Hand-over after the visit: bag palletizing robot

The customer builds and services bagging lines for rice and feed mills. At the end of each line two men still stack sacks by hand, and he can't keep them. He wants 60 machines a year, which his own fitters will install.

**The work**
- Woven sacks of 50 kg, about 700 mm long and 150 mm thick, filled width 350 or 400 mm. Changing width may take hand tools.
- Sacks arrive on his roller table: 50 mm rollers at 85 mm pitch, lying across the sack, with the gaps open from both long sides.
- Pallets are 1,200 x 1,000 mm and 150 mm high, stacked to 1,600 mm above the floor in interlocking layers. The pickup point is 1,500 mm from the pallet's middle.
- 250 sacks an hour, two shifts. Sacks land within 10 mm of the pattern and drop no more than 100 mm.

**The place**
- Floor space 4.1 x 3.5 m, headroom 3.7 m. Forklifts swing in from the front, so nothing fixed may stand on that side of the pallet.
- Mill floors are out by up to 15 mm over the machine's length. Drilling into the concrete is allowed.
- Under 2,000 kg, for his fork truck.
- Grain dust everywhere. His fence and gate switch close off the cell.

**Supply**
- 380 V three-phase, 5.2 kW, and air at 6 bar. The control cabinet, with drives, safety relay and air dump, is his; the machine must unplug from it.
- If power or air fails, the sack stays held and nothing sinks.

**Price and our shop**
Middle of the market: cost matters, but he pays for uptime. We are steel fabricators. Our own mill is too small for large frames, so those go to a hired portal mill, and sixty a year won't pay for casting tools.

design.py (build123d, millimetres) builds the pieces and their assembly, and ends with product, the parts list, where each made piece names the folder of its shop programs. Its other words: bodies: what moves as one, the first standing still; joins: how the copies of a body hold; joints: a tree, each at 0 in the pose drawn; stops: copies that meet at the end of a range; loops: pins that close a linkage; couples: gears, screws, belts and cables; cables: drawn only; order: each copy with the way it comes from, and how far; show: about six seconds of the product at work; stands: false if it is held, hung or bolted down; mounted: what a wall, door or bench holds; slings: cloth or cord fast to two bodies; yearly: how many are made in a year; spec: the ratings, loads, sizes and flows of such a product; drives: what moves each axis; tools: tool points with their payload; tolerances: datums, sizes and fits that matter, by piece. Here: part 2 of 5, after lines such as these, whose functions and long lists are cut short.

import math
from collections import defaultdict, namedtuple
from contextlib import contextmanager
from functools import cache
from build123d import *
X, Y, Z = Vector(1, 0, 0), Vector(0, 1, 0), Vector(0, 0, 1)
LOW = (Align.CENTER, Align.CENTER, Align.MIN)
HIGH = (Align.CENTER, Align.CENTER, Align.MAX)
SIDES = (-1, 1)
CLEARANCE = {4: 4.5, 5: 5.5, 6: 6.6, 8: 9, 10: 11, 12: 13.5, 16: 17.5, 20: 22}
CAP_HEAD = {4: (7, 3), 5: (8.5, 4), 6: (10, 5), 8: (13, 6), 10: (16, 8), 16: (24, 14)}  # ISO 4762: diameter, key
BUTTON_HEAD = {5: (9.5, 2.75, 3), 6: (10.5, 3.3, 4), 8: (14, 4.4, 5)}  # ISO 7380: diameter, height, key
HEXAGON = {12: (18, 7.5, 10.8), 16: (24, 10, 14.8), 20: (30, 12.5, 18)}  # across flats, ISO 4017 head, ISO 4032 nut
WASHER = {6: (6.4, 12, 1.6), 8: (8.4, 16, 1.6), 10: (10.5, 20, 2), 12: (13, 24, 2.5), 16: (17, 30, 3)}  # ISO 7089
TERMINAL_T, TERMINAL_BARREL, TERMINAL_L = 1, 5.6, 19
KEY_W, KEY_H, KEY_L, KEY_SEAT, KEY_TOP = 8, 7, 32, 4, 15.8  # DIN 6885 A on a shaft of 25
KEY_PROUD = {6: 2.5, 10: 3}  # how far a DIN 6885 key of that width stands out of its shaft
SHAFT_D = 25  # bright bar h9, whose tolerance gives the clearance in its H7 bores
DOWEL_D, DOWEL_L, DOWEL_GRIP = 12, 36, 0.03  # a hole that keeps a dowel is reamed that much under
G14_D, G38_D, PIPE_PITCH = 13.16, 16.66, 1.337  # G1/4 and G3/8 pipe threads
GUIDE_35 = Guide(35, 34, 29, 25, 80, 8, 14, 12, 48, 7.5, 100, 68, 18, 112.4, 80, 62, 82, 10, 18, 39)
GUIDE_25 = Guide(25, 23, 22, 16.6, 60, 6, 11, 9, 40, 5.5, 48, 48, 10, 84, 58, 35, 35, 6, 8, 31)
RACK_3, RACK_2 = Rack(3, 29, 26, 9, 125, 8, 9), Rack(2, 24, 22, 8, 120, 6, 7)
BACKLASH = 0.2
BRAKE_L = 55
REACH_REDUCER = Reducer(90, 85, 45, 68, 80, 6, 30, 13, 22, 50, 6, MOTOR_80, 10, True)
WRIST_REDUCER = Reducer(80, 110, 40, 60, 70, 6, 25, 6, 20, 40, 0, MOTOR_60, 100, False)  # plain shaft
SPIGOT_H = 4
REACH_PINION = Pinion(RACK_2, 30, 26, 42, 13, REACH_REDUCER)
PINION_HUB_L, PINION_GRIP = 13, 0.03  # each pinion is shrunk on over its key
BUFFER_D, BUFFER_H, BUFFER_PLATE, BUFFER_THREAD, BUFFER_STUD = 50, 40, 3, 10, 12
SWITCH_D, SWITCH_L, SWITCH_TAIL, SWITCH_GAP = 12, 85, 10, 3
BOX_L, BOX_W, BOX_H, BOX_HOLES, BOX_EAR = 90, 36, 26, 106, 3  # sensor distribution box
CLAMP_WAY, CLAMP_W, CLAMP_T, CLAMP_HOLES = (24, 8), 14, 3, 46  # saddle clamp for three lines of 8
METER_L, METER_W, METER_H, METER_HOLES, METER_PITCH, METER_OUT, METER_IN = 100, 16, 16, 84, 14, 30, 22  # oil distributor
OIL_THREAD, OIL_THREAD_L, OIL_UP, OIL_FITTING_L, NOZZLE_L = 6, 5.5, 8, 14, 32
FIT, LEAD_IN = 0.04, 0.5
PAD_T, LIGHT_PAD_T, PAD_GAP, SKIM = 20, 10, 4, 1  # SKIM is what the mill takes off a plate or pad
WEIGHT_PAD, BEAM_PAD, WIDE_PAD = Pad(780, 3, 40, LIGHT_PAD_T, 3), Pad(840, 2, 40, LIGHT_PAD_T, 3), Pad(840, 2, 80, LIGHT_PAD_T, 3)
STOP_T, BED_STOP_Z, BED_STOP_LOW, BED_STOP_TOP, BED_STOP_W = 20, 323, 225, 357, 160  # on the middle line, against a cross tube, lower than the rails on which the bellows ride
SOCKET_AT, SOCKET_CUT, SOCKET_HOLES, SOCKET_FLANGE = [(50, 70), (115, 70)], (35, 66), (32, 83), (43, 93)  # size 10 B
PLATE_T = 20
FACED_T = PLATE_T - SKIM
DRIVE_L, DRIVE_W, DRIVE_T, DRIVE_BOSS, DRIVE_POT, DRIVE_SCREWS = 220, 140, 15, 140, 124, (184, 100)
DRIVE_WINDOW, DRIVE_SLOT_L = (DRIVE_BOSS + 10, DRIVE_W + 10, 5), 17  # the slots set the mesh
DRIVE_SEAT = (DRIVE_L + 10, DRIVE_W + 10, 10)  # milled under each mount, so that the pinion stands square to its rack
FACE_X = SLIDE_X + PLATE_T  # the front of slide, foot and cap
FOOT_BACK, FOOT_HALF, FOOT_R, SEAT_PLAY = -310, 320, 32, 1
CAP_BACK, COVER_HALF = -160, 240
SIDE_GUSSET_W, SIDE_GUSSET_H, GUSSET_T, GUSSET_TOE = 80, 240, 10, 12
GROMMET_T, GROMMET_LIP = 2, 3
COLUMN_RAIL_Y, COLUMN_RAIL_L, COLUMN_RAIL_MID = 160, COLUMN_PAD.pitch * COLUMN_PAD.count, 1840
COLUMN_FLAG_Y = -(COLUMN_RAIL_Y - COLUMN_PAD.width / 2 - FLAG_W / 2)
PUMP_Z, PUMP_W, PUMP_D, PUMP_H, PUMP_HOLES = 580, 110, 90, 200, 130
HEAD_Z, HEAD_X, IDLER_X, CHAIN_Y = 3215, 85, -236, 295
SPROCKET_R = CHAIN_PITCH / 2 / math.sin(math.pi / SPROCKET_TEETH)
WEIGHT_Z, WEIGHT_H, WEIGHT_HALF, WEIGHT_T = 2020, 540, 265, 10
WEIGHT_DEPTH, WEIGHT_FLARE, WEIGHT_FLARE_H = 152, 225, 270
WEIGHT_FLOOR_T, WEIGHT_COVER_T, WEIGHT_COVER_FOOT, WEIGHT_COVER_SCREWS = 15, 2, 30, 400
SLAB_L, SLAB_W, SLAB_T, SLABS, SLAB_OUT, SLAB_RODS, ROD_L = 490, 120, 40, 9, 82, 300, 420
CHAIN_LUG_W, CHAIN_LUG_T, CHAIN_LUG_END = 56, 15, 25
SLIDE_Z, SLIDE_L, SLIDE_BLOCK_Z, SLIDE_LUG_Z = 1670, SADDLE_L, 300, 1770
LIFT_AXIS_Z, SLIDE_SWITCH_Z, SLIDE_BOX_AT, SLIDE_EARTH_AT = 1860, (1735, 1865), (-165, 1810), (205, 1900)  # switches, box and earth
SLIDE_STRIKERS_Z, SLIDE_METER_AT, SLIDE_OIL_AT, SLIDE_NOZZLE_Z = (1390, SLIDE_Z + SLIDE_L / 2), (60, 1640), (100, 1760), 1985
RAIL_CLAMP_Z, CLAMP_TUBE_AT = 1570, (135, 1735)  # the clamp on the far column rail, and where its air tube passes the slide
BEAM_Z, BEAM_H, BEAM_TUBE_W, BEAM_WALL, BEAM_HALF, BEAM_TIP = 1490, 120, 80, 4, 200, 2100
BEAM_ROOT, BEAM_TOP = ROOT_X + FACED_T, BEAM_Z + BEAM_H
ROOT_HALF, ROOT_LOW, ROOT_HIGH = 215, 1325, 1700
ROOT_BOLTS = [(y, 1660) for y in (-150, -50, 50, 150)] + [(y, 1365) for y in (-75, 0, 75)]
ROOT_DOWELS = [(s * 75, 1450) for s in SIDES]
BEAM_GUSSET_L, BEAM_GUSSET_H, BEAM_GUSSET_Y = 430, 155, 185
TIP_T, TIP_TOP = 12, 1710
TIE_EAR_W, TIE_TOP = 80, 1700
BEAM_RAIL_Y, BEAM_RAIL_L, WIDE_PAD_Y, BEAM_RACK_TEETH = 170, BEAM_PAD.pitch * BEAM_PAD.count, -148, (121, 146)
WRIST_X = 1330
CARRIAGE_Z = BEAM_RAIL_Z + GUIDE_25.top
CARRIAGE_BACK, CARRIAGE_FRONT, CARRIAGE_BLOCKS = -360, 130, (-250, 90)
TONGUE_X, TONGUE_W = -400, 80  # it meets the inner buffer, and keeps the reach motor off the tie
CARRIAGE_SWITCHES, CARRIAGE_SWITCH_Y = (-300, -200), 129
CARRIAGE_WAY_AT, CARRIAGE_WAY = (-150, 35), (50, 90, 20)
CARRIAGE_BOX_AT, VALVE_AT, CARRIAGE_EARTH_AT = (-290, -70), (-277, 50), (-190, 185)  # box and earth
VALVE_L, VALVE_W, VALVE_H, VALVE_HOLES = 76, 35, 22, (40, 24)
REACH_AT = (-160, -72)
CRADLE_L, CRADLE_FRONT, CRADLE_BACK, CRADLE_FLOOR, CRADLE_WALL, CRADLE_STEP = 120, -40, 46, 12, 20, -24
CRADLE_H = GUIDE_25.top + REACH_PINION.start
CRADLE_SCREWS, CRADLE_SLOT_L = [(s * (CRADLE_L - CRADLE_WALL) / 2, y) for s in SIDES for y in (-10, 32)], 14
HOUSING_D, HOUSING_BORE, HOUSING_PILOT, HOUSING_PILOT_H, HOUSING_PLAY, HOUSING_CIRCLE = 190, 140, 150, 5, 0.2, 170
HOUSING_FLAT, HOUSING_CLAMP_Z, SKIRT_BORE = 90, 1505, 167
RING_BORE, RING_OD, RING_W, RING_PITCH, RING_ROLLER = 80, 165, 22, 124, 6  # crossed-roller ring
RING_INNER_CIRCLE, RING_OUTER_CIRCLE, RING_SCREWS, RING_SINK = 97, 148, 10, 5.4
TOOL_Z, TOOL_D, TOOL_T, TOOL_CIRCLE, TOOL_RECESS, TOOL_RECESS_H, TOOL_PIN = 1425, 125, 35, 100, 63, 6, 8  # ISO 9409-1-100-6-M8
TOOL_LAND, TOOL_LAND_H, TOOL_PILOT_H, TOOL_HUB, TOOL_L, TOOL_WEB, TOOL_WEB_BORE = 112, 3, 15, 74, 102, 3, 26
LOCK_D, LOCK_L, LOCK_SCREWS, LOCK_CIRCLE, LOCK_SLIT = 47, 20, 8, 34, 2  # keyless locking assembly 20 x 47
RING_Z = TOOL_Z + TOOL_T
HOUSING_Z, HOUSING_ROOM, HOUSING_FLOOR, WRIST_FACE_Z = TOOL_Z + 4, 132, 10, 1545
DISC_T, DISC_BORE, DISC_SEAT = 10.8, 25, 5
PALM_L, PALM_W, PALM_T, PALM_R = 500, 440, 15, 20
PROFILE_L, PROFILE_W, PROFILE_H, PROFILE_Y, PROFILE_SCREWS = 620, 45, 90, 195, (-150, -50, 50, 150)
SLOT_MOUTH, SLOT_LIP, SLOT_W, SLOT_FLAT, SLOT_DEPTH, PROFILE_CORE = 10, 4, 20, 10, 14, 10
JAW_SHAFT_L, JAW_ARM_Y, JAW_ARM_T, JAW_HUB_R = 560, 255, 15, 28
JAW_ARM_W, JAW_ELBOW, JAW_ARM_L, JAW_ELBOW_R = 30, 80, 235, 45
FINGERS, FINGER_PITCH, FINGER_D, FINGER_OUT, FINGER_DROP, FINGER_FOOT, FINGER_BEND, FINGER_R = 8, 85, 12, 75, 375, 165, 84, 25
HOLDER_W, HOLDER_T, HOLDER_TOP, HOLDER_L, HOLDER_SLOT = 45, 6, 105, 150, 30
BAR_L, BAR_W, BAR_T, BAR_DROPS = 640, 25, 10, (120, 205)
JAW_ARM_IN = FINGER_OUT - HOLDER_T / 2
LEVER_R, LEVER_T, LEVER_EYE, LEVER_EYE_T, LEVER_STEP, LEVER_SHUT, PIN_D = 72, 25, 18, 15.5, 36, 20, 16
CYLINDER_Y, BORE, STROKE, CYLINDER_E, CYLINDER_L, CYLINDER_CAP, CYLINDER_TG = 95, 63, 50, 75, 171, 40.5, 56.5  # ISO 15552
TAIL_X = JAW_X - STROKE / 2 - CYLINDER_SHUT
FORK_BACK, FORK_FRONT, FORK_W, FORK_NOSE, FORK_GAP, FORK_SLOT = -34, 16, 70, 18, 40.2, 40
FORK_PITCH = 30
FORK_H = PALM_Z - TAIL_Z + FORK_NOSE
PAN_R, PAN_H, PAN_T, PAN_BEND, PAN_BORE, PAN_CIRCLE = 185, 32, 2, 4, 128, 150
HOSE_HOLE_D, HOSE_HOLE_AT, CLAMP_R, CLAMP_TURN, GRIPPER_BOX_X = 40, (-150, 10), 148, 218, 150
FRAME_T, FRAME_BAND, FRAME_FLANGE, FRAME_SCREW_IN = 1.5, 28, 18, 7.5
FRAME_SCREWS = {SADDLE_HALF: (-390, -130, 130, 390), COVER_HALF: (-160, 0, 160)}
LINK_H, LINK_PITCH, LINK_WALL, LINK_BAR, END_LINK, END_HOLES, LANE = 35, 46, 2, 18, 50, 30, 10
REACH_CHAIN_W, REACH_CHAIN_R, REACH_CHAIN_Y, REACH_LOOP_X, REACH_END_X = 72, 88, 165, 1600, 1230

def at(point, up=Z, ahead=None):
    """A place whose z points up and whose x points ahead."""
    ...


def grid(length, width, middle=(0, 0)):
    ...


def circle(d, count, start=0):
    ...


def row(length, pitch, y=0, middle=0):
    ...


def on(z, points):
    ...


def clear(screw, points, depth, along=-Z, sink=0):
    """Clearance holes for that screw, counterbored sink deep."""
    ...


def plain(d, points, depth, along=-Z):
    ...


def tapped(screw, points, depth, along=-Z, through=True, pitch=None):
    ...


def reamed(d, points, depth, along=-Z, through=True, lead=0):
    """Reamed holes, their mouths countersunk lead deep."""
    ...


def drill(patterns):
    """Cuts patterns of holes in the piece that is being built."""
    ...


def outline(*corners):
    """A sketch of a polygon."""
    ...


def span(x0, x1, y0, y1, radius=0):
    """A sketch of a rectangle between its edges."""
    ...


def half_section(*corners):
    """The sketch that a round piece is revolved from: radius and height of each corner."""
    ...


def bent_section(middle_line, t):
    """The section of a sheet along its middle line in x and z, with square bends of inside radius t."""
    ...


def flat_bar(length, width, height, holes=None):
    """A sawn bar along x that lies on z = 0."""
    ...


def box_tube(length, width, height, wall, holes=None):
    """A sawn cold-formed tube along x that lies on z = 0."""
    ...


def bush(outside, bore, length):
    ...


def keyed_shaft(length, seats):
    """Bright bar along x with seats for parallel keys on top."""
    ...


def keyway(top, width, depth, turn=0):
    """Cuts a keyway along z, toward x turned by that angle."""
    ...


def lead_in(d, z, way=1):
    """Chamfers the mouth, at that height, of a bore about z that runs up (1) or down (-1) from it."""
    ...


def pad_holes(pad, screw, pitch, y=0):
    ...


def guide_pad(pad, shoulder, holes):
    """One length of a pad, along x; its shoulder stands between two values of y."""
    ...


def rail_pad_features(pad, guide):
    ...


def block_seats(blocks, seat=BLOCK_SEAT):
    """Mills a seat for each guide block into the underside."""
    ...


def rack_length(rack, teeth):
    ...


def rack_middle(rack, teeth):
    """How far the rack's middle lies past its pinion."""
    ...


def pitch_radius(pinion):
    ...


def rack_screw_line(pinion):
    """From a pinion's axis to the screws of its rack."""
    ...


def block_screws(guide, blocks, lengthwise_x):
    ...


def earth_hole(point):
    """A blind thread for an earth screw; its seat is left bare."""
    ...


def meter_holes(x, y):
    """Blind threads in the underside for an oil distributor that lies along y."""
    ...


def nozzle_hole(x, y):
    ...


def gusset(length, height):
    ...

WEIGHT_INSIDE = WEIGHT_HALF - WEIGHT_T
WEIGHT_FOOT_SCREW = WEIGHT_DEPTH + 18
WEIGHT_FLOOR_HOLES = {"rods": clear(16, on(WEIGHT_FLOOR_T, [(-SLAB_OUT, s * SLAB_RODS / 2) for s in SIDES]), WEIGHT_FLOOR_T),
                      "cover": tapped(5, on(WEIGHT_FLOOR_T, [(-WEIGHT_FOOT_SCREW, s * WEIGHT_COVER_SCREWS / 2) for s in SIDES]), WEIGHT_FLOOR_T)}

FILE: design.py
def make_weight_floor():
    with BuildPart() as floor:
        extrude(span(-WEIGHT_FLARE, -WEIGHT_T, -WEIGHT_INSIDE, WEIGHT_INSIDE), WEIGHT_FLOOR_T)
        drill(WEIGHT_FLOOR_HOLES)
    return floor.part


SLAB_HOLES = {"rods": clear(16, on(SLAB_T, [(s * SLAB_RODS / 2, 0) for s in SIDES]), SLAB_T)}


def make_weight_slab():
    return flat_bar(SLAB_L, SLAB_W, SLAB_T, SLAB_HOLES)


WEIGHT_COVER_W, WEIGHT_COVER_H = 2 * WEIGHT_INSIDE - 16, WEIGHT_H - WEIGHT_FLOOR_T
WEIGHT_COVER_LINE = [(WEIGHT_COVER_T / 2, -WEIGHT_COVER_FOOT), (WEIGHT_COVER_T / 2, WEIGHT_COVER_T / 2), (WEIGHT_COVER_H + WEIGHT_COVER_T / 2, WEIGHT_COVER_T / 2), (WEIGHT_COVER_H + WEIGHT_COVER_T / 2, WEIGHT_DEPTH)]
WEIGHT_COVER_HOLES = {"flanges": clear(5, [(x + WEIGHT_COVER_T, s * WEIGHT_COVER_SCREWS / 2, z) for s in SIDES
                                           for x, z in ((0, WEIGHT_DEPTH - WEIGHT_FOOT_SCREW), (WEIGHT_COVER_H, WEIGHT_DEPTH - WEIGHT_T / 2))], WEIGHT_COVER_T, -X)}


def make_weight_cover():
    with BuildPart() as cover:
        extrude(bent_section(WEIGHT_COVER_LINE, WEIGHT_COVER_T), WEIGHT_COVER_W / 2, both=True)
        drill(WEIGHT_COVER_HOLES)
    return cover.part


WEIGHT_LUG_HOLES = {"anchor": clear(12, [(CHAIN_Y - WEIGHT_HALF, 0, CHAIN_LUG_T)], CHAIN_LUG_T)}
SLIDE_LUG_HOLES = {"anchor": clear(12, [(CHAIN_Y - COVER_HALF, 0, CHAIN_LUG_T)], CHAIN_LUG_T)}


def make_weight_lug():
    with BuildPart() as lug:
        with BuildSketch():
            add(span(0, CHAIN_Y - WEIGHT_HALF + CHAIN_LUG_END, -CHAIN_LUG_W / 2, CHAIN_LUG_W / 2))
            fillet(vertices().group_by(Axis.X)[-1], 15)
        extrude(amount=CHAIN_LUG_T)
        drill(WEIGHT_LUG_HOLES)
    return lug.part


def make_slide_lug():
    tip, reach = CHAIN_Y - COVER_HALF + CHAIN_LUG_END, FACE_X - HEAD_X - SPROCKET_R
    with BuildPart() as lug:
        extrude(outline((0, 0), (CHAIN_LUG_END, -CHAIN_LUG_W / 2), (tip, -CHAIN_LUG_W / 2), (tip, CHAIN_LUG_W / 2), (CHAIN_LUG_END, reach - GUSSET_TOE), (0, reach - GUSSET_TOE)), CHAIN_LUG_T)
        drill(SLIDE_LUG_HOLES)
    return lug.part


# ================================================================ slide and beam

def on_slide(points, height=PLATE_T):
    return on(height, [(y, z - SLIDE_Z) for y, z in points])


SLIDE_BLOCKS = [*grid(2 * COLUMN_RAIL_Y, 2 * SLIDE_BLOCK_Z), (COLUMN_RAIL_Y, RAIL_CLAMP_Z - SLIDE_Z)]  # the last is the rail clamp, drilled like a block
ROOT_SEAT = ROOT_LOW - SLIDE_Z, ROOT_HIGH - SLIDE_Z + SEAT_PLAY  # the root plate stands on its lower edge
SLIDE_HOLES = {"blocks": clear(10, on(PLATE_T, block_screws(GUIDE_35, SLIDE_BLOCKS, False)), PLATE_T, sink=11.5),
               "beam": tapped(16, on_slide(ROOT_BOLTS, FACED_T), FACED_T),
               "oil line": plain(8, on_slide([SLIDE_OIL_AT]), PLATE_T),
               "clamp tube": plain(8, on_slide([CLAMP_TUBE_AT]), PLATE_T),
               "distributor": meter_holes(SLIDE_METER_AT[0], SLIDE_METER_AT[1] - SLIDE_Z),
               "nozzle": nozzle_hole(0, SLIDE_NOZZLE_Z - SLIDE_Z),
               "drive": tapped(10, on_slide(grid(*DRIVE_SCREWS[::-1], (0, LIFT_AXIS_Z)), FACED_T), FACED_T),
               "earth": earth_hole(on_slide([SLIDE_EARTH_AT])),
               "dowels": reamed(DOWEL_D - DOWEL_GRIP, on_slide(ROOT_DOWELS, FACED_T), FACED_T),
               "switches": tapped(SWITCH_D, on_slide([(COLUMN_FLAG_Y, z) for z in SLIDE_SWITCH_Z]), PLATE_T, pitch=1),
               "box": tapped(5, on_slide([(SLIDE_BOX_AT[0], SLIDE_BOX_AT[1] + s * BOX_HOLES / 2) for s in SIDES]), 11, through=False),
               "frames": tapped(5, on(PLATE_T, [(y, s * (SLIDE_L / 2 - FRAME_SCREW_IN)) for s in SIDES for y in FRAME_SCREWS[COVER_HALF]]), PLATE_T)}


def make_slide_plate():
    with BuildPart() as plate:
        with BuildSketch():
            Rectangle(2 * COVER_HALF, SLIDE_L)
            with Locations((0, LIFT_AXIS_Z - SLIDE_Z)):
                RectangleRounded(*DRIVE_WINDOW, rotation=90, mode=Mode.SUBTRACT)
        extrude(amount=PLATE_T)
        block_seats(SLIDE_BLOCKS)
        extrude(Pos(0, 0, FACED_T) * span(-COVER_HALF, COVER_HALF, *ROOT_SEAT), SKIM, mode=Mode.SUBTRACT)
        with BuildSketch(Plane.XY.offset(FACED_T)):
            with Locations((0, LIFT_AXIS_Z - SLIDE_Z)):
                RectangleRounded(*DRIVE_SEAT, rotation=90)
        extrude(amount=SKIM, mode=Mode.SUBTRACT)
        drill(SLIDE_HOLES)
    return plate.part


BEAM_TUBE_Y = BEAM_HALF - BEAM_TUBE_W / 2
ROOT_HOLES = {"bolts": clear(16, on(FACED_T, [(y, z - BEAM_Z) for y, z in ROOT_BOLTS]), FACED_T),
              "dowels": reamed(DOWEL_D - DOWEL_GRIP, on(FACED_T, [(y, z - BEAM_Z) for y, z in ROOT_DOWELS]), FACED_T, lead=LEAD_IN),
              "vents": plain(12, on(FACED_T, [(s * BEAM_TUBE_Y, BEAM_H / 2) for s in SIDES]), FACED_T)}


def make_root_plate():
    with BuildPart() as plate:
        extrude(span(-ROOT_HALF, ROOT_HALF, ROOT_LOW - BEAM_Z, ROOT_HIGH - BEAM_Z, 10), FACED_T)
        drill(ROOT_HOLES)
    return plate.part


BEAM_L = BEAM_TIP - BEAM_ROOT


def make_beam_tube():
    return box_tube(BEAM_L, BEAM_TUBE_W, BEAM_H, BEAM_WALL)


def make_beam_gusset():
    return gusset(BEAM_GUSSET_L, BEAM_GUSSET_H)


REACH_BUFFER_UP = CARRIAGE_Z + PLATE_T / 2 - BEAM_Z
TIP_HOLES, TIE_HOLES = ({"buffer": tapped(BUFFER_THREAD, [(0, REACH_BUFFER_UP, t)], t)} for t in (TIP_T, STOP_T))


def make_tip_plate():
    with BuildPart() as plate:
        extrude(span(-BEAM_HALF, BEAM_HALF, 0, TIP_TOP - BEAM_Z, 2 * BEAM_WALL), TIP_T)
        drill(TIP_HOLES)
    return plate.part


def make_beam_tie():
    half, edge = BEAM_HALF - BEAM_TUBE_W, 3 * BEAM_WALL
    with BuildPart() as tie:
        extrude(outline((-half, edge), (half, edge), (half, BEAM_H - edge), (TIE_EAR_W / 2, TIE_TOP - BEAM_Z), (-TIE_EAR_W / 2, TIE_TOP - BEAM_Z), (-half, BEAM_H - edge)), STOP_T)
        drill(TIE_HOLES)
    return tie.part


BEAM_RAIL_MID = WRIST_X + REACH_AT[0] + rack_middle(RACK_2, BEAM_RACK_TEETH)
BEAM_RACK_Y = REACH_AT[1] - rack_screw_line(REACH_PINION)
BEAM_PAD_FEATURES = rail_pad_features(BEAM_PAD, GUIDE_25)
WIDE_PAD_FEATURES = (WIDE_PAD, (GUIDE_25.width / 2 - BEAM_RAIL_Y - WIDE_PAD_Y, BEAM_RACK_Y - RACK_2.hole_height - WIDE_PAD_Y),  # one rib locates rail and rack
                     {"rail": pad_holes(WIDE_PAD, GUIDE_25.screw, GUIDE_25.pitch, -BEAM_RAIL_Y - WIDE_PAD_Y), "rack": pad_holes(WIDE_PAD, RACK_2.screw, RACK_2.hole_pitch, BEAM_RACK_Y - WIDE_PAD_Y)})


def make_beam_rail_pad():
    return guide_pad(*BEAM_PAD_FEATURES)


def make_beam_rack_pad():
    return guide_pad(*WIDE_PAD_FEATURES)


# ================================================================ carriage and wrist

CARRIAGE_BLOCK_AT = [(x, s * BEAM_RAIL_Y) for s in SIDES for x in CARRIAGE_BLOCKS]
HOUSING_SCREWS = circle(HOUSING_CIRCLE, 6, 30)
CARRIAGE_SLOTS = [(REACH_AT[0] + x, REACH_AT[1] + y) for x, y in CRADLE_SCREWS]
CARRIAGE_HOLES = {"blocks": clear(6, on(FACED_T, block_screws(GUIDE_25, CARRIAGE_BLOCK_AT, True)), FACED_T, sink=6),
                  "housing": clear(8, on(FACED_T, HOUSING_SCREWS), FACED_T),
                  "switches": tapped(SWITCH_D, on(FACED_T, [(x, CARRIAGE_SWITCH_Y) for x in CARRIAGE_SWITCHES]), FACED_T, pitch=1),
                  "chain": tapped(5, on(FACED_T, grid(END_HOLES, END_HOLES, (REACH_END_X + END_LINK / 2 - WRIST_X, REACH_CHAIN_Y))), 11, through=False),
                  "earth": earth_hole(on(FACED_T, [CARRIAGE_EARTH_AT])),
                  "valve": tapped(5, on(FACED_T, grid(*VALVE_HOLES, VALVE_AT)[::3]), 11, through=False),
                  "box": tapped(5, on(FACED_T, [(CARRIAGE_BOX_AT[0], CARRIAGE_BOX_AT[1] + s * BOX_HOLES / 2) for s in SIDES]), 11, through=False)}


def make_carriage_plate():
    """Its underside is faced, so that guide blocks, wrist housing and cradle sit on one plane."""
    with BuildPart() as plate:
        with BuildSketch():
            add(span(CARRIAGE_BACK, CARRIAGE_FRONT, -BEAM_HALF, BEAM_HALF, 8))
            add(span(TONGUE_X, 0, -TONGUE_W / 2, TONGUE_W / 2, 8))
            Circle(HOUSING_PILOT / 2, mode=Mode.SUBTRACT)
            with Locations(CARRIAGE_WAY_AT):
                RectangleRounded(*CARRIAGE_WAY, mode=Mode.SUBTRACT)
            with Locations(*CARRIAGE_SLOTS):
                SlotOverall(CRADLE_SLOT_L, CLEARANCE[8], rotation=90, mode=Mode.SUBTRACT)
        extrude(amount=FACED_T)
        drill(CARRIAGE_HOLES)
    return plate.part


CRADLE_HOLES = {"reducer": clear(REACH_REDUCER.screw, on(CRADLE_FLOOR, circle(REACH_REDUCER.circle, 4, 45)), CRADLE_FLOOR),
                "carriage": tapped(8, on(CRADLE_H, CRADLE_SCREWS), 17, through=False)}


def make_reach_cradle():
    with BuildPart() as cradle:
        extrude(span(-CRADLE_L / 2, CRADLE_L / 2, CRADLE_FRONT, CRADLE_BACK), CRADLE_FLOOR)
        with Locations(*[(s * (CRADLE_L - CRADLE_WALL) / 2, (CRADLE_STEP + CRADLE_BACK) / 2) for s in SIDES]):
            Box(CRADLE_WALL, CRADLE_BACK - CRADLE_STEP, CRADLE_H, align=LOW)
        Cylinder(REACH_REDUCER.spigot / 2, CRADLE_FLOOR, align=LOW, mode=Mode.SUBTRACT)
        lead_in(REACH_REDUCER.spigot, 0)
        drill(CRADLE_HOLES)
    return cradle.part


HOUSING_H, HOUSING_SEAT, HOUSING_FACE = CARRIAGE_Z - HOUSING_Z, RING_Z + RING_W - HOUSING_Z, WRIST_FACE_Z - HOUSING_Z
SKIRT_DEPTH = RING_Z + 2 - HOUSING_Z
HOUSING_HOLES = {"carriage": tapped(8, on(HOUSING_H, HOUSING_SCREWS), 18, through=False),
                 "ring": tapped(5, on(HOUSING_SEAT, circle(RING_OUTER_CIRCLE, RING_SCREWS)), 11, Z, through=False),
                 "reducer": clear(WRIST_REDUCER.screw, on(HOUSING_FACE - HOUSING_FLOOR, circle(WRIST_REDUCER.circle, 4, 45)), HOUSING_FLOOR, Z),
                 "clamp": tapped(5, [(-HOUSING_FLAT, s * CLAMP_HOLES / 2, HOUSING_CLAMP_Z - HOUSING_Z) for s in SIDES], 11, X, through=False)}


def make_wrist_housing():
    pilot, top, under = (HOUSING_PILOT - HOUSING_PLAY) / 2, HOUSING_H + HOUSING_PILOT_H, HOUSING_FACE - HOUSING_FLOOR
    with BuildPart() as housing:
        revolve(half_section((SKIRT_BORE / 2 + LEAD_IN, 0), (HOUSING_D / 2 - LEAD_IN, 0), (HOUSING_D / 2, LEAD_IN), (HOUSING_D / 2, HOUSING_H), (pilot, HOUSING_H),
                             (pilot, top - LEAD_IN), (pilot - LEAD_IN, top), (HOUSING_BORE / 2, top), (HOUSING_BORE / 2, HOUSING_FACE),
                             (WRIST_REDUCER.spigot / 2, HOUSING_FACE), (WRIST_REDUCER.spigot / 2, under), (HOUSING_ROOM / 2, under),
                             (HOUSING_ROOM / 2, HOUSING_SEAT), (RING_OD / 2, HOUSING_SEAT), (RING_OD / 2, SKIRT_DEPTH),
                             (SKIRT_BORE / 2, SKIRT_DEPTH - (SKIRT_BORE - RING_OD) / 2), (SKIRT_BORE / 2, LEAD_IN)), Axis.Z)
        lead_in(WRIST_REDUCER.spigot, HOUSING_FACE, -1)
        extrude(span(-HOUSING_D, -HOUSING_FLAT, -HOUSING_D, HOUSING_D), top, mode=Mode.SUBTRACT)
        drill(HOUSING_HOLES)
    return housing.part


TOOL_BOLTS, TOOL_DOWEL = circle(TOOL_CIRCLE, 6, 30), [(TOOL_CIRCLE / 2, 0)]
FLANGE_HOLES = {"tool": tapped(8, on(0, TOOL_BOLTS), 12.5, Z, through=False),
                "dowel": reamed(TOOL_PIN, on(0, TOOL_DOWEL), 10, Z, through=False),
                "ring": tapped(5, on(TOOL_T, circle(RING_INNER_CIRCLE, RING_SCREWS)), 10, through=False)}


def make_wrist_flange():
    pilot, step = (RING_BORE - FIT) / 2, TOOL_T + TOOL_PILOT_H
    with BuildPart() as flange:
        revolve(half_section((TOOL_RECESS / 2 + LEAD_IN, 0), (TOOL_D / 2 - LEAD_IN, 0), (TOOL_D / 2, LEAD_IN), (TOOL_D / 2, TOOL_T - TOOL_LAND_H), (TOOL_LAND / 2, TOOL_T - TOOL_LAND_H),
                             (TOOL_LAND / 2, TOOL_T), (pilot, TOOL_T), (pilot, step - LEAD_IN), (pilot - LEAD_IN, step), (TOOL_HUB / 2, step),
                             (TOOL_HUB / 2, TOOL_L - LEAD_IN), (TOOL_HUB / 2 - LEAD_IN, TOOL_L), (TOOL_WEB_BORE / 2, TOOL_L), (TOOL_WEB_BORE / 2, TOOL_L - TOOL_WEB),
                             (LOCK_D / 2, TOOL_L - TOOL_WEB), (LOCK_D / 2, TOOL_RECESS_H), (TOOL_RECESS / 2, TOOL_RECESS_H), (TOOL_RECESS / 2, LEAD_IN)), Axis.Z)
        lead_in(LOCK_D, TOOL_RECESS_H)
        drill(FLANGE_HOLES)
    return flange.part


def make_centring_disc():
    return bush(TOOL_RECESS - FIT, DISC_BORE, DISC_T)


# ================================================================ gripper

FORK_SCREWS = grid(FORK_PITCH, FORK_PITCH, ((FORK_BACK + FORK_FRONT) / 2, 0))
PAN_SCREWS, PAN_CLAMP_SCREWS = circle(PAN_CIRCLE, 4, 45), [circle(2 * CLAMP_R + s * CLAMP_HOLES, 1, CLAMP_TURN)[0] for s in SIDES]
PALM_HOLES = {"flange": clear(8, on(0, TOOL_BOLTS), PALM_T, Z),
              "dowel": reamed(TOOL_PIN - DOWEL_GRIP, on(PALM_T, TOOL_DOWEL), PALM_T),
              "pan": tapped(5, on(PALM_T, PAN_SCREWS + PAN_CLAMP_SCREWS), PALM_T),
              "box": tapped(5, [(GRIPPER_BOX_X + s * BOX_HOLES / 2, 0, 0) for s in SIDES], PALM_T, Z),
              "profiles": clear(8, on(PALM_T, [(x, s * PROFILE_Y) for s in SIDES for x in PROFILE_SCREWS]), PALM_T),
              "forks": clear(8, on(PALM_T, [(s * (TAIL_X + x), s * (CYLINDER_Y + y)) for s in SIDES for x, y in FORK_SCREWS]), PALM_T),
              "wide sacks": clear(8, on(PALM_T, [(s * (TAIL_X + x + FORK_PITCH), s * (CYLINDER_Y + y)) for s in SIDES for x, y in FORK_SCREWS[2:]]), PALM_T)}


def make_gripper_plate():
    with BuildPart() as plate:
        with BuildSketch():
            RectangleRounded(PALM_L, PALM_W, PALM_R)
            with Locations(HOSE_HOLE_AT):
                Circle(HOSE_HOLE_D / 2, mode=Mode.SUBTRACT)
        extrude(amount=PALM_T)
        with Locations((0, 0, PALM_T)):
            Cylinder(TOOL_RECESS / 2, DISC_SEAT, align=HIGH, mode=Mode.SUBTRACT)
        lead_in(TOOL_RECESS, PALM_T, -1)
        drill(PALM_HOLES)
    return plate.part


PAN_HOLES = {"plate": clear(5, on(PAN_T, PAN_SCREWS), PAN_T), "clamp": clear(5, on(PAN_T, PAN_CLAMP_SCREWS), PAN_T)}


def make_hose_pan():
    with BuildPart() as pan:
        with BuildSketch(Plane.XZ):
            add(outline((PAN_BORE / 2, 0), (PAN_R, 0), (PAN_R, PAN_H), (PAN_R - PAN_T, PAN_H), (PAN_R - PAN_T, PAN_T), (PAN_BORE / 2, PAN_T)))
            for corner, radius in (((PAN_R, 0), PAN_BEND + PAN_T), ((PAN_R - PAN_T, PAN_T), PAN_BEND)):
                fillet(vertices().sort_by_distance(corner)[0], radius)
        revolve(axis=Axis.Z)
        with Locations(HOSE_HOLE_AT):
            Cylinder(HOSE_HOLE_D / 2, PAN_T, align=LOW, mode=Mode.SUBTRACT)
        drill(PAN_HOLES)
    return pan.part


def profile_section():
    """The 45 x 90 profile with six slots of 10."""
    half = [(SLOT_MOUTH / 2, 0), (SLOT_MOUTH / 2, -SLOT_LIP), (SLOT_W / 2, -SLOT_LIP), (SLOT_W / 2, -SLOT_FLAT), (SLOT_MOUTH / 2, -SLOT_DEPTH)]
    slot = outline(*half, *[(-x, y) for x, y in half[::-1]])
    mouths = [Pos(0, s * PROFILE_H / 2) * Rot(0, 0, 90 - 90 * s) for s in SIDES] + [Pos(x, y) * Rot(0, 0, -90 if x > 0 else 90) for x, y in grid(PROFILE_W, PROFILE_W)]
    with BuildSketch(mode=Mode.PRIVATE) as section:
        RectangleRounded(PROFILE_W, PROFILE_H, 3)
        with Locations(*mouths):
            add(slot, mode=Mode.SUBTRACT)
        with Locations(*[(0, s * PROFILE_W / 2) for s in SIDES]):
            Circle(PROFILE_CORE / 2, mode=Mode.SUBTRACT)
        RectangleRounded(PROFILE_W - 2 * SLOT_LIP, SLOT_W - 2, 2, mode=Mode.SUBTRACT)
    return section.sketch


def make_gripper_profile():
    with BuildPart() as profile:
        extrude(Plane.YZ * profile_section(), PROFILE_L / 2, both=True)
    return profile.part


FORK_HOLES = {"plate": tapped(8, on(FORK_H, FORK_SCREWS), 18, through=False),
              "pin": reamed(PIN_D, [(0, FORK_W / 2, FORK_NOSE)], FORK_W, -Y, lead=LEAD_IN)}


def make_cylinder_fork():
    with BuildPart() as fork:
        extrude(span(FORK_BACK, FORK_FRONT, -FORK_W / 2, FORK_W / 2), FORK_H)
        extrude(span(FORK_BACK, FORK_FRONT, -FORK_GAP / 2, FORK_GAP / 2), FORK_SLOT, mode=Mode.SUBTRACT)
        chamfer(fork.edges().filter_by(Axis.X).group_by(Axis.Z)[0].sort_by(Axis.Y)[1:3], LEAD_IN)
        drill(FORK_HOLES)
    return fork.part


LEVER_KEY_Y = CYLINDER_Y - (LEVER_T - LEVER_EYE_T) / 2
JAW_KEYS = (-JAW_ARM_Y, LEVER_KEY_Y, JAW_ARM_Y)


def make_jaw_shaft():
    return keyed_shaft(JAW_SHAFT_L, JAW_KEYS)


JAW_ARM_HOLES = {"shaft": reamed(SHAFT_D, [(0, 0, JAW_ARM_T)], JAW_ARM_T, lead=LEAD_IN),
                 "set screw": tapped(6, [(0, JAW_HUB_R, JAW_ARM_T / 2)], JAW_HUB_R - SHAFT_D / 2, -Y),
                 "bars": tapped(8, [(JAW_ARM_IN, -drop, JAW_ARM_T / 2) for drop in BAR_DROPS], 15, X, through=False)}


def make_jaw_arm():
    outer, lean = JAW_ARM_IN + JAW_ARM_W, math.radians(50)
    back, belly = Vector(math.cos(lean), math.sin(lean)) * JAW_HUB_R, Vector(-math.cos(lean), -math.sin(lean)) * JAW_HUB_R
    elbows = [(outer, back.Y - (outer - back.X) / math.tan(lean)), (JAW_ARM_IN, -JAW_ELBOW)]
    with BuildPart() as arm:
        with BuildSketch():
            with BuildLine():
                ThreePointArc(back, (-back.Y, back.X), belly)
                Polyline(belly, elbows[1], (JAW_ARM_IN, -JAW_ARM_L), (outer - JAW_ARM_W / 4, -JAW_ARM_L), (outer, -BAR_DROPS[1]), elbows[0], back)
            make_face()
            for elbow, radius in zip(elbows, (JAW_ELBOW_R + JAW_ARM_W, JAW_ELBOW_R)):
                fillet(vertices().sort_by_distance(elbow)[0], radius)
        extrude(amount=JAW_ARM_T)
        keyway(KEY_TOP, KEY_W, JAW_ARM_T, 90)
        drill(JAW_ARM_HOLES)
    return arm.part


LEVER_PIN = (LEVER_R * math.sin(math.radians(LEVER_SHUT)), LEVER_R * math.cos(math.radians(LEVER_SHUT)))
LEVER_HOLES = {"shaft": reamed(SHAFT_D, [(0, 0, LEVER_T)], LEVER_T, lead=LEAD_IN),
               "pin": reamed(PIN_D, [(*LEVER_PIN, LEVER_EYE_T)], LEVER_EYE_T, lead=LEAD_IN),
               "set screw": tapped(6, [(0, -JAW_HUB_R, LEVER_T / 2)], JAW_HUB_R - SHAFT_D / 2 + 2, Y)}


def make_jaw_lever():
    way = Vector(*LEVER_PIN).normalized()
    sine = (JAW_HUB_R - LEVER_EYE) / LEVER_R
    normals = [way * sine + Z.cross(way) * s * math.sqrt(1 - sine ** 2) for s in SIDES]
    hub, eye = [n * JAW_HUB_R for n in normals], [Vector(*LEVER_PIN) + n * LEVER_EYE for n in normals]
    with BuildPart() as lever:
        with BuildSketch():
            with BuildLine():
                ThreePointArc(hub[0], way * -JAW_HUB_R, hub[1])
                Line(hub[1], eye[1])
                ThreePointArc(eye[1], way * (LEVER_R + LEVER_EYE), eye[0])
                Line(eye[0], hub[0])
            make_face()
        extrude(amount=LEVER_T, dir=Z)
        extrude(at((0, 0, LEVER_EYE_T), Z, way) * span(LEVER_STEP, 2 * LEVER_R, -LEVER_R, LEVER_R), LEVER_T, mode=Mode.SUBTRACT)
        keyway(KEY_TOP, KEY_W, LEVER_T, 90)
        drill(LEVER_HOLES)
    return lever.part


FINGERS_Y = [(k - (FINGERS - 1) / 2) * FINGER_PITCH for k in range(FINGERS)]
BAR_HOLES = {"arms": clear(8, on(BAR_T, [(s * JAW_ARM_Y, 0) for s in SIDES]), BAR_T),
             "holders": tapped(6, on(BAR_T, [(y, 0) for y in FINGERS_Y]), BAR_T)}


def make_finger_bar():
    return flat_bar(BAR_L, BAR_W, BAR_T, BAR_HOLES)


HOLDER_HOLES = {"bars": clear(6, [(0, HOLDER_TOP - drop, HOLDER_T) for drop in BAR_DROPS], HOLDER_T)}


def make_finger_holder():
    slot = (FINGER_D + 0.2) / 2
    with BuildPart() as holder:
        extrude(outline((-HOLDER_W / 2, 0), (-HOLDER_W / 2, HOLDER_SLOT - HOLDER_L), (-2 * slot, -HOLDER_L), (-slot, -HOLDER_L), (-slot, HOLDER_SLOT - HOLDER_L),
                        (slot, HOLDER_SLOT - HOLDER_L), (slot, -HOLDER_L), (2 * slot, -HOLDER_L), (HOLDER_W / 2, HOLDER_SLOT - HOLDER_L), (HOLDER_W / 2, 0)), HOLDER_T)
        drill(HOLDER_HOLES)
    return holder.part


FINGER_TOP = HOLDER_TOP + HOLDER_L - HOLDER_SLOT
FINGER_LEG, FINGER_CHAMFER = FINGER_DROP - FINGER_TOP, 1.5

def make_finger():
    bend = math.radians(FINGER_BEND)
    with BuildPart() as finger:
        with BuildLine() as path:
            FilletPolyline((0, 0, 0), (0, 0, -FINGER_LEG), (-FINGER_FOOT * math.sin(bend), 0, -FINGER_LEG - FINGER_FOOT * math.cos(bend)), radius=FINGER_R)
        with BuildSketch():
            Circle(FINGER_D / 2)
        sweep(path=path.line)
        chamfer([face.edge() for face in finger.faces().filter_by(GeomType.PLANE)], FINGER_CHAMFER)
    return finger.part


# ================================================================ bought parts

def hexagon(flats, z=0):
    with BuildSketch(mode=Mode.PRIVATE) as sketch:
        RegularPolygon(flats / 2, 6, major_radius=False)
    return Pos(0, 0, z) * sketch.sketch


@cache
def make_cap_screw(d, length):
    head, key = CAP_HEAD[d]
    with BuildPart() as screw:
        Cylinder(head / 2, d, align=LOW)
        Cylinder(d / 2, length, align=HIGH)
        extrude(hexagon(key, d), -0.55 * d, mode=Mode.SUBTRACT)
    return screw.part


@cache
def make_button_screw(d, length):
    head, height, key = BUTTON_HEAD[d]
    with BuildPart() as screw:
        revolve(half_section((0, -length), (d / 2, -length), (d / 2, 0), (head / 2, 0), (head / 2, 0.2 * height), (0.4 * head, 0.7 * height), (0.65 * key, height), (0, height)), Axis.Z)
        extrude(hexagon(key, height), -0.6 * height, mode=Mode.SUBTRACT)
    return screw.part


@cache
def make_hex_bolt(d, length):
    flats, height, _ = HEXAGON[d]
    with BuildPart() as bolt:
        extrude(hexagon(flats), height)
        Cylinder(d / 2, length, align=HIGH)
    return bolt.part


@cache
def make_set_screw(d, length):
    with BuildPart() as screw:
        revolve(half_section((0, -length), (d / 3, -length), (d / 2, d / 6 - length), (d / 2, 0), (0, 0)), Axis.Z)
        extrude(hexagon(d / 2), -d / 2, mode=Mode.SUBTRACT)
    return screw.part


@cache
def make_nut(d, height=None):
    with BuildPart() as nut:
        extrude(hexagon(HEXAGON[d][0]), height or HEXAGON[d][2])
        Hole(d / 2)
    return nut.part


@cache
def make_washer(bore, outside, t):
    with BuildPart() as washer:
        Cylinder(outside / 2, t, align=LOW)
        Hole(bore / 2)
    return washer.part


def make_ring_terminal():
    with BuildPart() as terminal:
        Cylinder(WASHER[6][1] / 2, TERMINAL_T, align=LOW)
        extrude(span(0, 0.7 * TERMINAL_L, -0.4 * TERMINAL_BARREL, 0.4 * TERMINAL_BARREL), TERMINAL_T)
        with BuildSketch(Plane.YZ.offset(TERMINAL_L)):
            with Locations((0, TERMINAL_BARREL / 2 + 0.1)):
                Circle(TERMINAL_BARREL / 2)
                Circle(TERMINAL_BARREL / 2 - TERMINAL_T, mode=Mode.SUBTRACT)
        extrude(amount=-TERMINAL_L / 3)
        Hole(WASHER[6][0] / 2)
    return terminal.part


def make_grommet(width, height, radius, wall):
    """The rubber lining of an opening in a wall whose outer face is z = 0."""
    bands = [(0, -wall, wall), (GROMMET_LIP, 0, GROMMET_T), (GROMMET_LIP, -wall - GROMMET_T, GROMMET_T)]
    with BuildPart() as grommet:
        for out, z, t in bands:
            with BuildSketch(Plane.XY.offset(z)):
                for step, mode in ((out, Mode.ADD), (-GROMMET_T, Mode.SUBTRACT)):
                    if 2 * radius < min(width, height):
                        RectangleRounded(width + 2 * step, height + 2 * step, radius + step, mode=mode)
                    else:
                        Circle(radius + step, mode=mode)
            extrude(amount=t)
    return grommet.part


CLAMP_SCREWS = clear(5, on(CLAMP_T, [(s * CLAMP_HOLES / 2, 0) for s in SIDES]), CLAMP_T)


def make_hose_clamp():
    width, height = CLAMP_WAY
    with BuildPart() as clamp:
        Box(CLAMP_HOLES + CLAMP_W, CLAMP_W, CLAMP_T, align=LOW)
        Box(width + 2 * CLAMP_T, CLAMP_W, height + CLAMP_T, align=LOW)
        Box(width, CLAMP_W, height, align=LOW, mode=Mode.SUBTRACT)
        drill({"screws": CLAMP_SCREWS})
    return clamp.part


@cache
def make_rod(d, length):
    with BuildPart() as rod:
        Cylinder(d / 2, length, align=HIGH)
    return rod.part


@cache
def make_dowel(d, length):
    with BuildPart() as dowel:
        Cylinder(d / 2, length, align=LOW)
        chamfer(dowel.edges().filter_by(GeomType.CIRCLE), d / 12)
    return dowel.part


@cache
def make_key():
    with BuildPart() as key:
        with BuildSketch():
            SlotOverall(KEY_L, KEY_W)
        extrude(amount=KEY_H)
    return key.part


def rail_section(guide, play=0):
    w, n, h = guide.width / 2 + play, guide.waist / 2 + play, guide.height
    half = [(w, -play), (w, 0.45 * h), (n, 0.58 * h), (n, 0.68 * h), (w, 0.8 * h), (w, 0.95 * h + play), (w - 0.05 * h, h + play)]
    return Plane.YZ * outline(*half, *[(-y, z) for y, z in half[::-1]])


def rail_screws(guide, length):
    return clear(guide.screw, on(guide.height, row(length, guide.pitch)), guide.height, sink=guide.sink)


@cache
def make_rail(guide, length):
    with BuildPart() as rail:
        extrude(rail_section(guide), length / 2, both=True)
        drill({"screws": rail_screws(guide, length)})
    return rail.part


def block_threads(guide):
    return tapped(guide.thread, on(guide.top, grid(guide.holes_l, guide.holes_w)), guide.deep)


def block_port(guide):
    return tapped(OIL_THREAD, [(guide.block_l / 2, 0, guide.port)], 7, -X)


@cache
def make_guide_block(guide):
    with BuildPart() as block:
        with Locations((0, 0, guide.top)):
            Box(guide.steel_l, guide.body_w, guide.top - guide.gap, align=HIGH)
            Box(guide.steel_l, guide.block_w, guide.flange, align=HIGH)
        with Locations((0, 0, guide.gap)):  # end caps with wipers
            Box(guide.block_l, guide.body_w - 2, guide.top - guide.gap - 2, align=LOW)
        extrude(rail_section(guide, 0.1), guide.block_l, both=True, mode=Mode.SUBTRACT)
        drill({"threads": block_threads(guide), "oil": block_port(guide)})
    return block.part


RAIL_CLAMP_PORT = tapped(OIL_THREAD, [(GUIDE_35.block_l / 2, COLUMN_RAIL_Y - CLAMP_TUBE_AT[0], GUIDE_35.port)], 7, -X)


def make_rail_clamp():
    """Springs shut it on the rail, and air opens it; drawn open."""
    guide = GUIDE_35
    with BuildPart() as clamp:
        with Locations((0, 0, guide.top)):
            Box(guide.steel_l, guide.block_w, guide.top - guide.gap, align=HIGH)
        with Locations((0, 0, guide.gap)):
            Box(guide.block_l, guide.block_w, guide.top - guide.gap - 2, align=LOW)
        extrude(rail_section(guide, 0.5), guide.block_l, both=True, mode=Mode.SUBTRACT)
        drill({"threads": block_threads(guide), "air": RAIL_CLAMP_PORT})
    return clamp.part


def rack_screws(rack, teeth):
    return clear(rack.screw, on(rack.width, row(rack_length(rack, teeth), rack.hole_pitch)), rack.width, sink=rack.sink)


def make_rack(rack, teeth):
    """Along x about its row of screws, teeth toward +y; both ends lie in the middle of a gap."""
    m, length, slope = rack.module, rack_length(rack, teeth), math.tan(math.radians(20))
    line, thick = rack.pitch_height - rack.hole_height, math.pi * m / 4 - BACKLASH / 4
    tooth = [(-thick - 1.25 * m * slope, line - 1.25 * m), (-thick + m * slope, line + m), (thick - m * slope, line + m), (thick + 1.25 * m * slope, line - 1.25 * m)]
    flanks = [((k + 0.5) * math.pi * m - length / 2 + x, y) for k in range(sum(teeth)) for x, y in tooth]
    with BuildPart() as bar:
        extrude(outline((-length / 2, -rack.hole_height), (-length / 2, line - 1.25 * m), *flanks, (length / 2, line - 1.25 * m), (length / 2, -rack.hole_height)), rack.width)
        drill({"screws": rack_screws(rack, teeth)})
    return bar.part


def polar(radius, angle):
    return radius * math.cos(angle), radius * math.sin(angle)


def key_height(reducer):
    """From the shaft's axis to the back of its key."""
    return reducer.shaft / 2 + KEY_PROUD[reducer.key]


def pinion_thread(pinion):
    return tapped(6, [(-pinion.hub / 2, 0, pinion.hub_start + PINION_HUB_L / 2)], pinion.hub / 2 - pinion.reducer.shaft / 2, X)


def make_pinion(pinion):
    """Drawn where it sits on its reducer's shaft: a tooth toward +x, the keyway toward -x."""
    m, r, pressure = pinion.rack.module, pitch_radius(pinion), math.radians(20)
    base, root, tip = r * math.cos(pressure), r - 1.25 * m, r + m
    involute = lambda radius: math.tan(math.acos(base / radius)) - math.acos(base / radius)
    half = lambda radius: (math.pi * m / 4 - BACKLASH / 4) / r + involute(r) - involute(radius)
    with BuildPart() as gear:
        with BuildSketch(Plane.XY.offset(pinion.start)):
            with BuildLine():
                for k in range(pinion.teeth):
                    turn, step = 2 * math.pi * k / pinion.teeth, 2 * math.pi / pinion.teeth
                    for s in SIDES:
                        ThreePointArc(*[polar(radius, turn + s * half(radius)) for radius in (base, r, tip)])
                    Line(polar(tip, turn - half(tip)), polar(tip, turn + half(tip)))
                    Polyline(polar(base, turn + half(base)), polar(root, turn + half(base)), polar(root, turn + step - half(base)), polar(base, turn + step - half(base)))
            make_face()
        extrude(amount=pinion.rack.width, dir=Z)
        with Locations((0, 0, pinion.hub_start)):
            Cylinder(pinion.hub / 2, PINION_HUB_L, align=LOW)
        Cylinder(pinion.reducer.shaft / 2, pinion.reducer.shaft_l, align=LOW, mode=Mode.SUBTRACT)
        keyway(key_height(pinion.reducer) + 0.3, pinion.reducer.key, pinion.reducer.shaft_l, 180)
        drill({"set screw": pinion_thread(pinion)})
    return gear.part


# Reducers: the output face lies on z = 0 and the shaft points to +z. Motors: the same, with their plugs toward +x.
RUN, SUN_D, BEARING_L = 0.05, 16, 28


def motor_seat(reducer):
    if reducer.angled:
        return at((0, -reducer.body / 2 - reducer.adapter, -reducer.length), Y, -X)
    return Pos(0, 0, -reducer.length - reducer.adapter)


def reducer_threads(reducer):
    return tapped(reducer.screw, on(0, circle(reducer.circle, 4, 45)), 2 * reducer.screw)


def adapter_threads(reducer):
    seat, motor = motor_seat(reducer), reducer.motor
    return tapped(motor.screw, [(seat * Pos(x, y)).position for x, y in circle(motor.circle, 4, 45)], 16, Plane(seat).z_dir)


def carrier_end(reducer):
    return reducer.length - (reducer.body / 2 + 4 if reducer.angled else 6)


def sun_end(reducer):
    return reducer.adapter + (reducer.body / 2 + SUN_D / 2 if reducer.angled else 30)


def make_reducer_housing(reducer):
    motor, gears = reducer.motor, reducer.body - 26
    with BuildPart() as housing:
        Cylinder(reducer.body / 2, reducer.length, align=HIGH)
        Cylinder((reducer.spigot - FIT) / 2, SPIGOT_H, align=LOW)
        if reducer.angled:  # the bevel stage
            with Locations((0, 0, -reducer.length)):
                Box(reducer.body, reducer.body, reducer.body)
        extrude(motor_seat(reducer) * span(-motor.square / 2, motor.square / 2, -motor.square / 2, motor.square / 2, motor.square / 12), reducer.adapter)
        with Locations((0, 0, SPIGOT_H)):
            Cylinder(reducer.collar / 2 + RUN, SPIGOT_H + BEARING_L, align=HIGH, mode=Mode.SUBTRACT)
        with Locations((0, 0, -BEARING_L)):  # the ring gear
            Cylinder(gears / 2 + 0.5, carrier_end(reducer) - BEARING_L + 0.2, align=HIGH, mode=Mode.SUBTRACT)
        if reducer.angled:
            Cylinder(SUN_D / 2 + 0.5, reducer.length, align=HIGH, mode=Mode.SUBTRACT)
        with Locations(motor_seat(reducer)):
            Cylinder(motor.spigot / 2, SPIGOT_H + 1, align=LOW, mode=Mode.SUBTRACT)
            Cylinder(motor.shaft / 2 + 8 + RUN, motor.shaft_l + 6.2, align=LOW, mode=Mode.SUBTRACT)
            Cylinder(SUN_D / 2 + 0.5, sun_end(reducer) + 1, align=LOW, mode=Mode.SUBTRACT)
        drill({"mount": reducer_threads(reducer), "motor": adapter_threads(reducer)})
    return housing.part


def make_reducer_output(reducer):
    """Planet carrier, output shaft and its key; the planets are one drum."""
    with BuildPart() as output:
        Cylinder((reducer.shaft + (PINION_GRIP if reducer.key else 0)) / 2, reducer.shaft_l, align=LOW)
        with Locations((0, 0, reducer.collar_h)):
            Cylinder(reducer.collar / 2, reducer.collar_h + BEARING_L + 1, align=HIGH)
            if reducer.key:
                Box(key_height(reducer), reducer.key, reducer.shaft_l - reducer.collar_h - 1, align=(Align.MAX, Align.CENTER, Align.MIN))
        with Locations((0, 0, -carrier_end(reducer))):
            Cylinder(reducer.body / 2 - 13, carrier_end(reducer) - BEARING_L - 0.2, align=LOW)
            if reducer.angled:
                Cylinder(SUN_D / 2, reducer.length - carrier_end(reducer) - SUN_D / 2 - 1, align=HIGH)
            else:
                Cylinder(SUN_D / 2 + 0.5, 25, align=LOW, mode=Mode.SUBTRACT)
    return output.part


def make_reducer_input(reducer):
    """Keyed hub and sun shaft, drawn in the motor's place."""
    motor = reducer.motor
    with BuildPart() as sun:
        revolve(half_section((motor.shaft / 2, 8), (motor.shaft / 2 + 8, 8), (motor.shaft / 2 + 8, motor.shaft_l + 6), (SUN_D / 2, motor.shaft_l + 6),
                             (SUN_D / 2, sun_end(reducer)), (0, sun_end(reducer)), (0, motor.shaft_l), (motor.shaft / 2, motor.shaft_l)), Axis.Z)
        keyway(motor.shaft / 2 + 2.8, 6, motor.shaft_l)
    return sun.part


def motor_screws(motor):
    return clear(motor.screw, on(-motor.flange, circle(motor.circle, 4, 45)), motor.flange, Z)


def motor_section(motor):
    """The square case with its corners hollowed for the screws."""
    with BuildSketch(mode=Mode.PRIVATE) as section:
        Rectangle(motor.square, motor.square)
        with Locations(*grid(motor.square, motor.square)):
            side = motor.square - motor.circle / math.sqrt(2) + CAP_HEAD[motor.screw][0] + 3
            RectangleRounded(side, side, motor.screw, mode=Mode.SUBTRACT)
    return section.sketch


def stator_size(motor):
    """Outside diameter, where it starts behind the flange's face, and length."""
    return 0.82 * motor.square, motor.flange + 10, motor.length - motor.flange - 22


def socket_thread(motor, z):
    """The plug's thread on the motor's side: from the case out to its tip."""
    return (motor.square / 2, 0, z), (motor.square / 2 + 10, 0, z)


def power_socket_z(motor):
    return motor.plug - motor.length + 8


@cache
def make_motor_case(motor):
    d, start, length = stator_size(motor)
    with BuildPart() as case:
        extrude(span(-motor.square / 2, motor.square / 2, -motor.square / 2, motor.square / 2, motor.square / 12), -motor.flange)
        extrude(motor_section(motor), -motor.length)
        Cylinder((motor.spigot - FIT) / 2, SPIGOT_H, align=LOW)
        with Locations(at(socket_thread(motor, power_socket_z(motor))[0], X)):
            Cylinder(motor.plug / 2, 10, align=LOW)
        with Locations((0, 0, -start)):
            Cylinder(d / 2, length, align=HIGH, mode=Mode.SUBTRACT)
        Hole(motor.shaft / 2 + 1 + RUN)
        drill({"screws": motor_screws(motor)})
    return case.part


@cache
def make_motor_stator(motor):
    d, start, length = stator_size(motor)
    with BuildPart() as stator:
        with BuildSketch(Plane.XY.offset(-start)):
            Circle(d / 2)
            Circle(motor.rotor / 2 + 0.5, mode=Mode.SUBTRACT)
            with PolarLocations((d + motor.rotor) / 4 - 1, 12):  # the winding slots
                Circle((d - motor.rotor) / 8, mode=Mode.SUBTRACT)
        extrude(amount=-length)
    return stator.part


@cache
def make_motor_rotor(motor, brake=0):
    _, start, length = stator_size(motor)
    with BuildPart() as rotor:
        Cylinder((motor.shaft - FIT / 2) / 2, motor.shaft_l, align=LOW)
        with Locations((0, 0, 8)):
            Cylinder(motor.shaft / 2 + 1, 8 + motor.length + brake + 8, align=HIGH)
            Box(motor.shaft / 2 + 2.5, 6 - FIT, motor.shaft_l - 9, align=(Align.MIN, Align.CENTER, Align.MIN))
        with Locations((0, 0, -start - 0.2)):
            Cylinder(motor.rotor / 2, length - 0.4, align=HIGH)
    return rotor.part


@cache
def make_motor_brake(motor):
    with BuildPart() as brake:
        extrude(motor_section(motor), -BRAKE_L)
        with Locations((0, 0, -8)):  # room of the disc and its armature plate
            Cylinder(motor.rotor / 2 + 8, 14, align=HIGH, mode=Mode.SUBTRACT)
        Hole(motor.shaft / 2 + 1.5)
    return brake.part


@cache
def make_motor_encoder(motor):
    with BuildPart() as cap:
        extrude(motor_section(motor), -motor.encoder_l)
        with Locations(at(socket_thread(motor, -motor.encoder_l / 2)[0], X)):
            Cylinder(motor.plug / 2, 10, align=LOW)
        Cylinder(motor.square / 3, motor.encoder_l - 4, align=HIGH, mode=Mode.SUBTRACT)
        with Locations((0, 0, 4 - motor.encoder_l)):  # the reading head
            Cylinder(motor.square / 4, motor.encoder_l - 13, align=LOW)
    return cap.part


def plug_exit(d):
    """Where the lead leaves an angled plug of that thread."""
    return 2.2 * d, 0, 10 + d


@cache
def make_plug(d):
    reach, _, height = plug_exit(d)
    with BuildPart() as plug:
        Cylinder(d / 2 + 3.5, 14, align=LOW)
        Cylinder(d / 2 + 2, height + d / 2 + 2, align=LOW)
        with Locations(at((0, 0, height), X)):
            Cylinder(d / 2 + 0.5, reach, align=LOW)
        Cylinder(d / 2, 10, align=LOW, mode=Mode.SUBTRACT)
    return plug.part


@cache
def make_buffer_base():
    with BuildPart() as base:
        Cylinder(BUFFER_D / 2, BUFFER_PLATE, align=LOW)
        Cylinder(BUFFER_THREAD / 2, BUFFER_STUD, align=HIGH)
    return base.part


@cache
def make_buffer_pad():
    with BuildPart() as pad:
        with Locations((0, 0, BUFFER_PLATE)):
            Cylinder(BUFFER_D / 2, BUFFER_H - BUFFER_PLATE, align=LOW)
        fillet(pad.edges().sort_by(Axis.Z)[-1], BUFFER_D / 4)
    return pad.part


@cache
def make_absorber(absorber):
    """The body's front lies on z = 0; rod and button are drawn out, in one solid with it."""
    rod, button, neck = absorber.rod / 2, absorber.button / 2, absorber.stroke + 5
    with BuildPart() as part:
        revolve(half_section((0, -absorber.body), (absorber.thread / 2, -absorber.body), (absorber.thread / 2, 0), (rod, 0), (rod, neck), (button, neck), (button, absorber.out), (0, absorber.out)), Axis.Z)
    return part.part


@cache
def make_ring_nut(absorber):
    with BuildPart() as nut:
        Cylinder(absorber.nut / 2, absorber.nut_h, align=LOW)
        Hole(absorber.thread / 2)
    return nut.part


def make_locking_assembly():
    """Its slit rings lie under z = 0, as they sit when the screws are tight; cones and screws are one solid."""
    with BuildPart() as lock:
        Cylinder(LOCK_D / 2, LOCK_L, align=HIGH)
        with Locations(*on(-LOCK_L, circle(LOCK_CIRCLE, LOCK_SCREWS))):
            Cylinder(CAP_HEAD[6][0] / 2, 6, align=HIGH)
        Hole(WRIST_REDUCER.shaft / 2)
        with Locations(Rot(0, 0, 180 / LOCK_SCREWS)):
            Box(LOCK_D, LOCK_SLIT, LOCK_L, align=(Align.MIN, Align.CENTER, Align.MAX), mode=Mode.SUBTRACT)
    return lock.part


@cache
def make_switch():
    """Its sensing face lies on z = 0."""
    with BuildPart() as switch:
        Cylinder(SWITCH_D / 2, SWITCH_L - SWITCH_TAIL, align=LOW)
        Cylinder(SWITCH_D / 2 - 2, SWITCH_L, align=LOW)
    return switch.part


BOX_PORTS = (-30, -10, 10, 30)
BOX_SCREWS = clear(5, on(BOX_EAR, [(s * BOX_HOLES / 2, 0) for s in SIDES]), BOX_EAR)


@cache
def make_sensor_box():
    with BuildPart() as box:
        extrude(span(-BOX_HOLES / 2 - 7, BOX_HOLES / 2 + 7, -BOX_W / 2, BOX_W / 2, 6), BOX_EAR)
        extrude(span(-BOX_L / 2, BOX_L / 2, -BOX_W / 2, BOX_W / 2, 4), BOX_H - 8)
        with Locations(*[(x, 0) for x in BOX_PORTS]):  # M12 sockets
            Cylinder(7, BOX_H, align=LOW)
        drill({"screws": BOX_SCREWS})
    return box.part


SOCKET_SCREWS = clear(4, on(4, grid(*SOCKET_HOLES)), 4)
SOCKET_BEHIND, AIR_INLET_BEHIND = 40, 22


@cache
def make_socket():
    with BuildPart() as socket:
        with BuildSketch():
            RectangleRounded(*SOCKET_FLANGE, 4)
        extrude(amount=4)
        with BuildSketch():
            RectangleRounded(SOCKET_FLANGE[0] - 2, SOCKET_CUT[1] + 4, 4)
        extrude(amount=29)
        with Locations((0, 0, 29)):
            Box(SOCKET_CUT[0] - 2, SOCKET_CUT[1] - 4, 14, align=HIGH, mode=Mode.SUBTRACT)
        Box(SOCKET_CUT[0] - 4, SOCKET_CUT[1] - 4, SOCKET_BEHIND, align=HIGH)  # the closed back, which seals and grips the cables
        drill({"screws": SOCKET_SCREWS})
    return socket.part


def make_air_inlet():
    with BuildPart() as inlet:
        extrude(hexagon(17), 6)
        Cylinder(7, 24, align=LOW)
        Cylinder(G14_D / 2, AIR_INLET_BEHIND, align=HIGH)
        Hole(3)
    return inlet.part


PUMP_SOCKET = at((PUMP_W / 2 - 10, 0.8 * PUMP_H, 30), X, Z)
PUMP_OUTLETS = [(x, -OIL_FITTING_L, PUMP_D / 2) for x in (15, 35)]
PUMP_SCREWS = clear(6, [(s * PUMP_HOLES / 2, PUMP_H / 2, 4) for s in SIDES], 4)


def make_oil_pump():
    with BuildPart() as pump:
        extrude(span(-PUMP_HOLES / 2 - 10, PUMP_HOLES / 2 + 10, PUMP_H / 2 - 15, PUMP_H / 2 + 15, 5), 4)
        extrude(span(-PUMP_W / 2, PUMP_W / 2, 0, 0.6 * PUMP_H, 10), PUMP_D)  # the tank
        extrude(span(10 - PUMP_W / 2, PUMP_W / 2 - 10, 0.5 * PUMP_H, PUMP_H, 6), PUMP_D - 30)  # motor and timer
        with Locations(PUMP_SOCKET):
            Cylinder(SWITCH_D / 2, 10, align=LOW)
        with Locations(*[at(outlet, Y) for outlet in PUMP_OUTLETS]):
            Cylinder(5, OIL_FITTING_L, align=LOW)
        drill({"screws": PUMP_SCREWS})
    return pump.part


METER_OUTLETS = [(k * METER_PITCH, METER_OUT, OIL_UP) for k in range(-2, 3)]
METER_SCREWS = clear(5, on(METER_H, [(s * METER_HOLES / 2, 0) for s in SIDES]), METER_H)


@cache
def make_oil_distributor():
    with BuildPart() as block:
        Box(METER_L, METER_W, METER_H, align=LOW)
        with Locations(*[at(outlet, -Y) for outlet in METER_OUTLETS]):  # the metering units
            Cylinder(5, METER_OUT, align=LOW)
        with Locations(at((0, 0, OIL_UP), -Y)):  # the inlet
            Cylinder(5, METER_IN, align=LOW)
        drill({"screws": METER_SCREWS})
    return block.part


@cache
def make_oil_fitting():
    with BuildPart() as fitting:
        Cylinder(OIL_THREAD / 2, OIL_THREAD_L, align=HIGH)
        extrude(hexagon(8), OIL_FITTING_L / 2)
        Cylinder(3.8, OIL_FITTING_L, align=LOW)
    return fitting.part
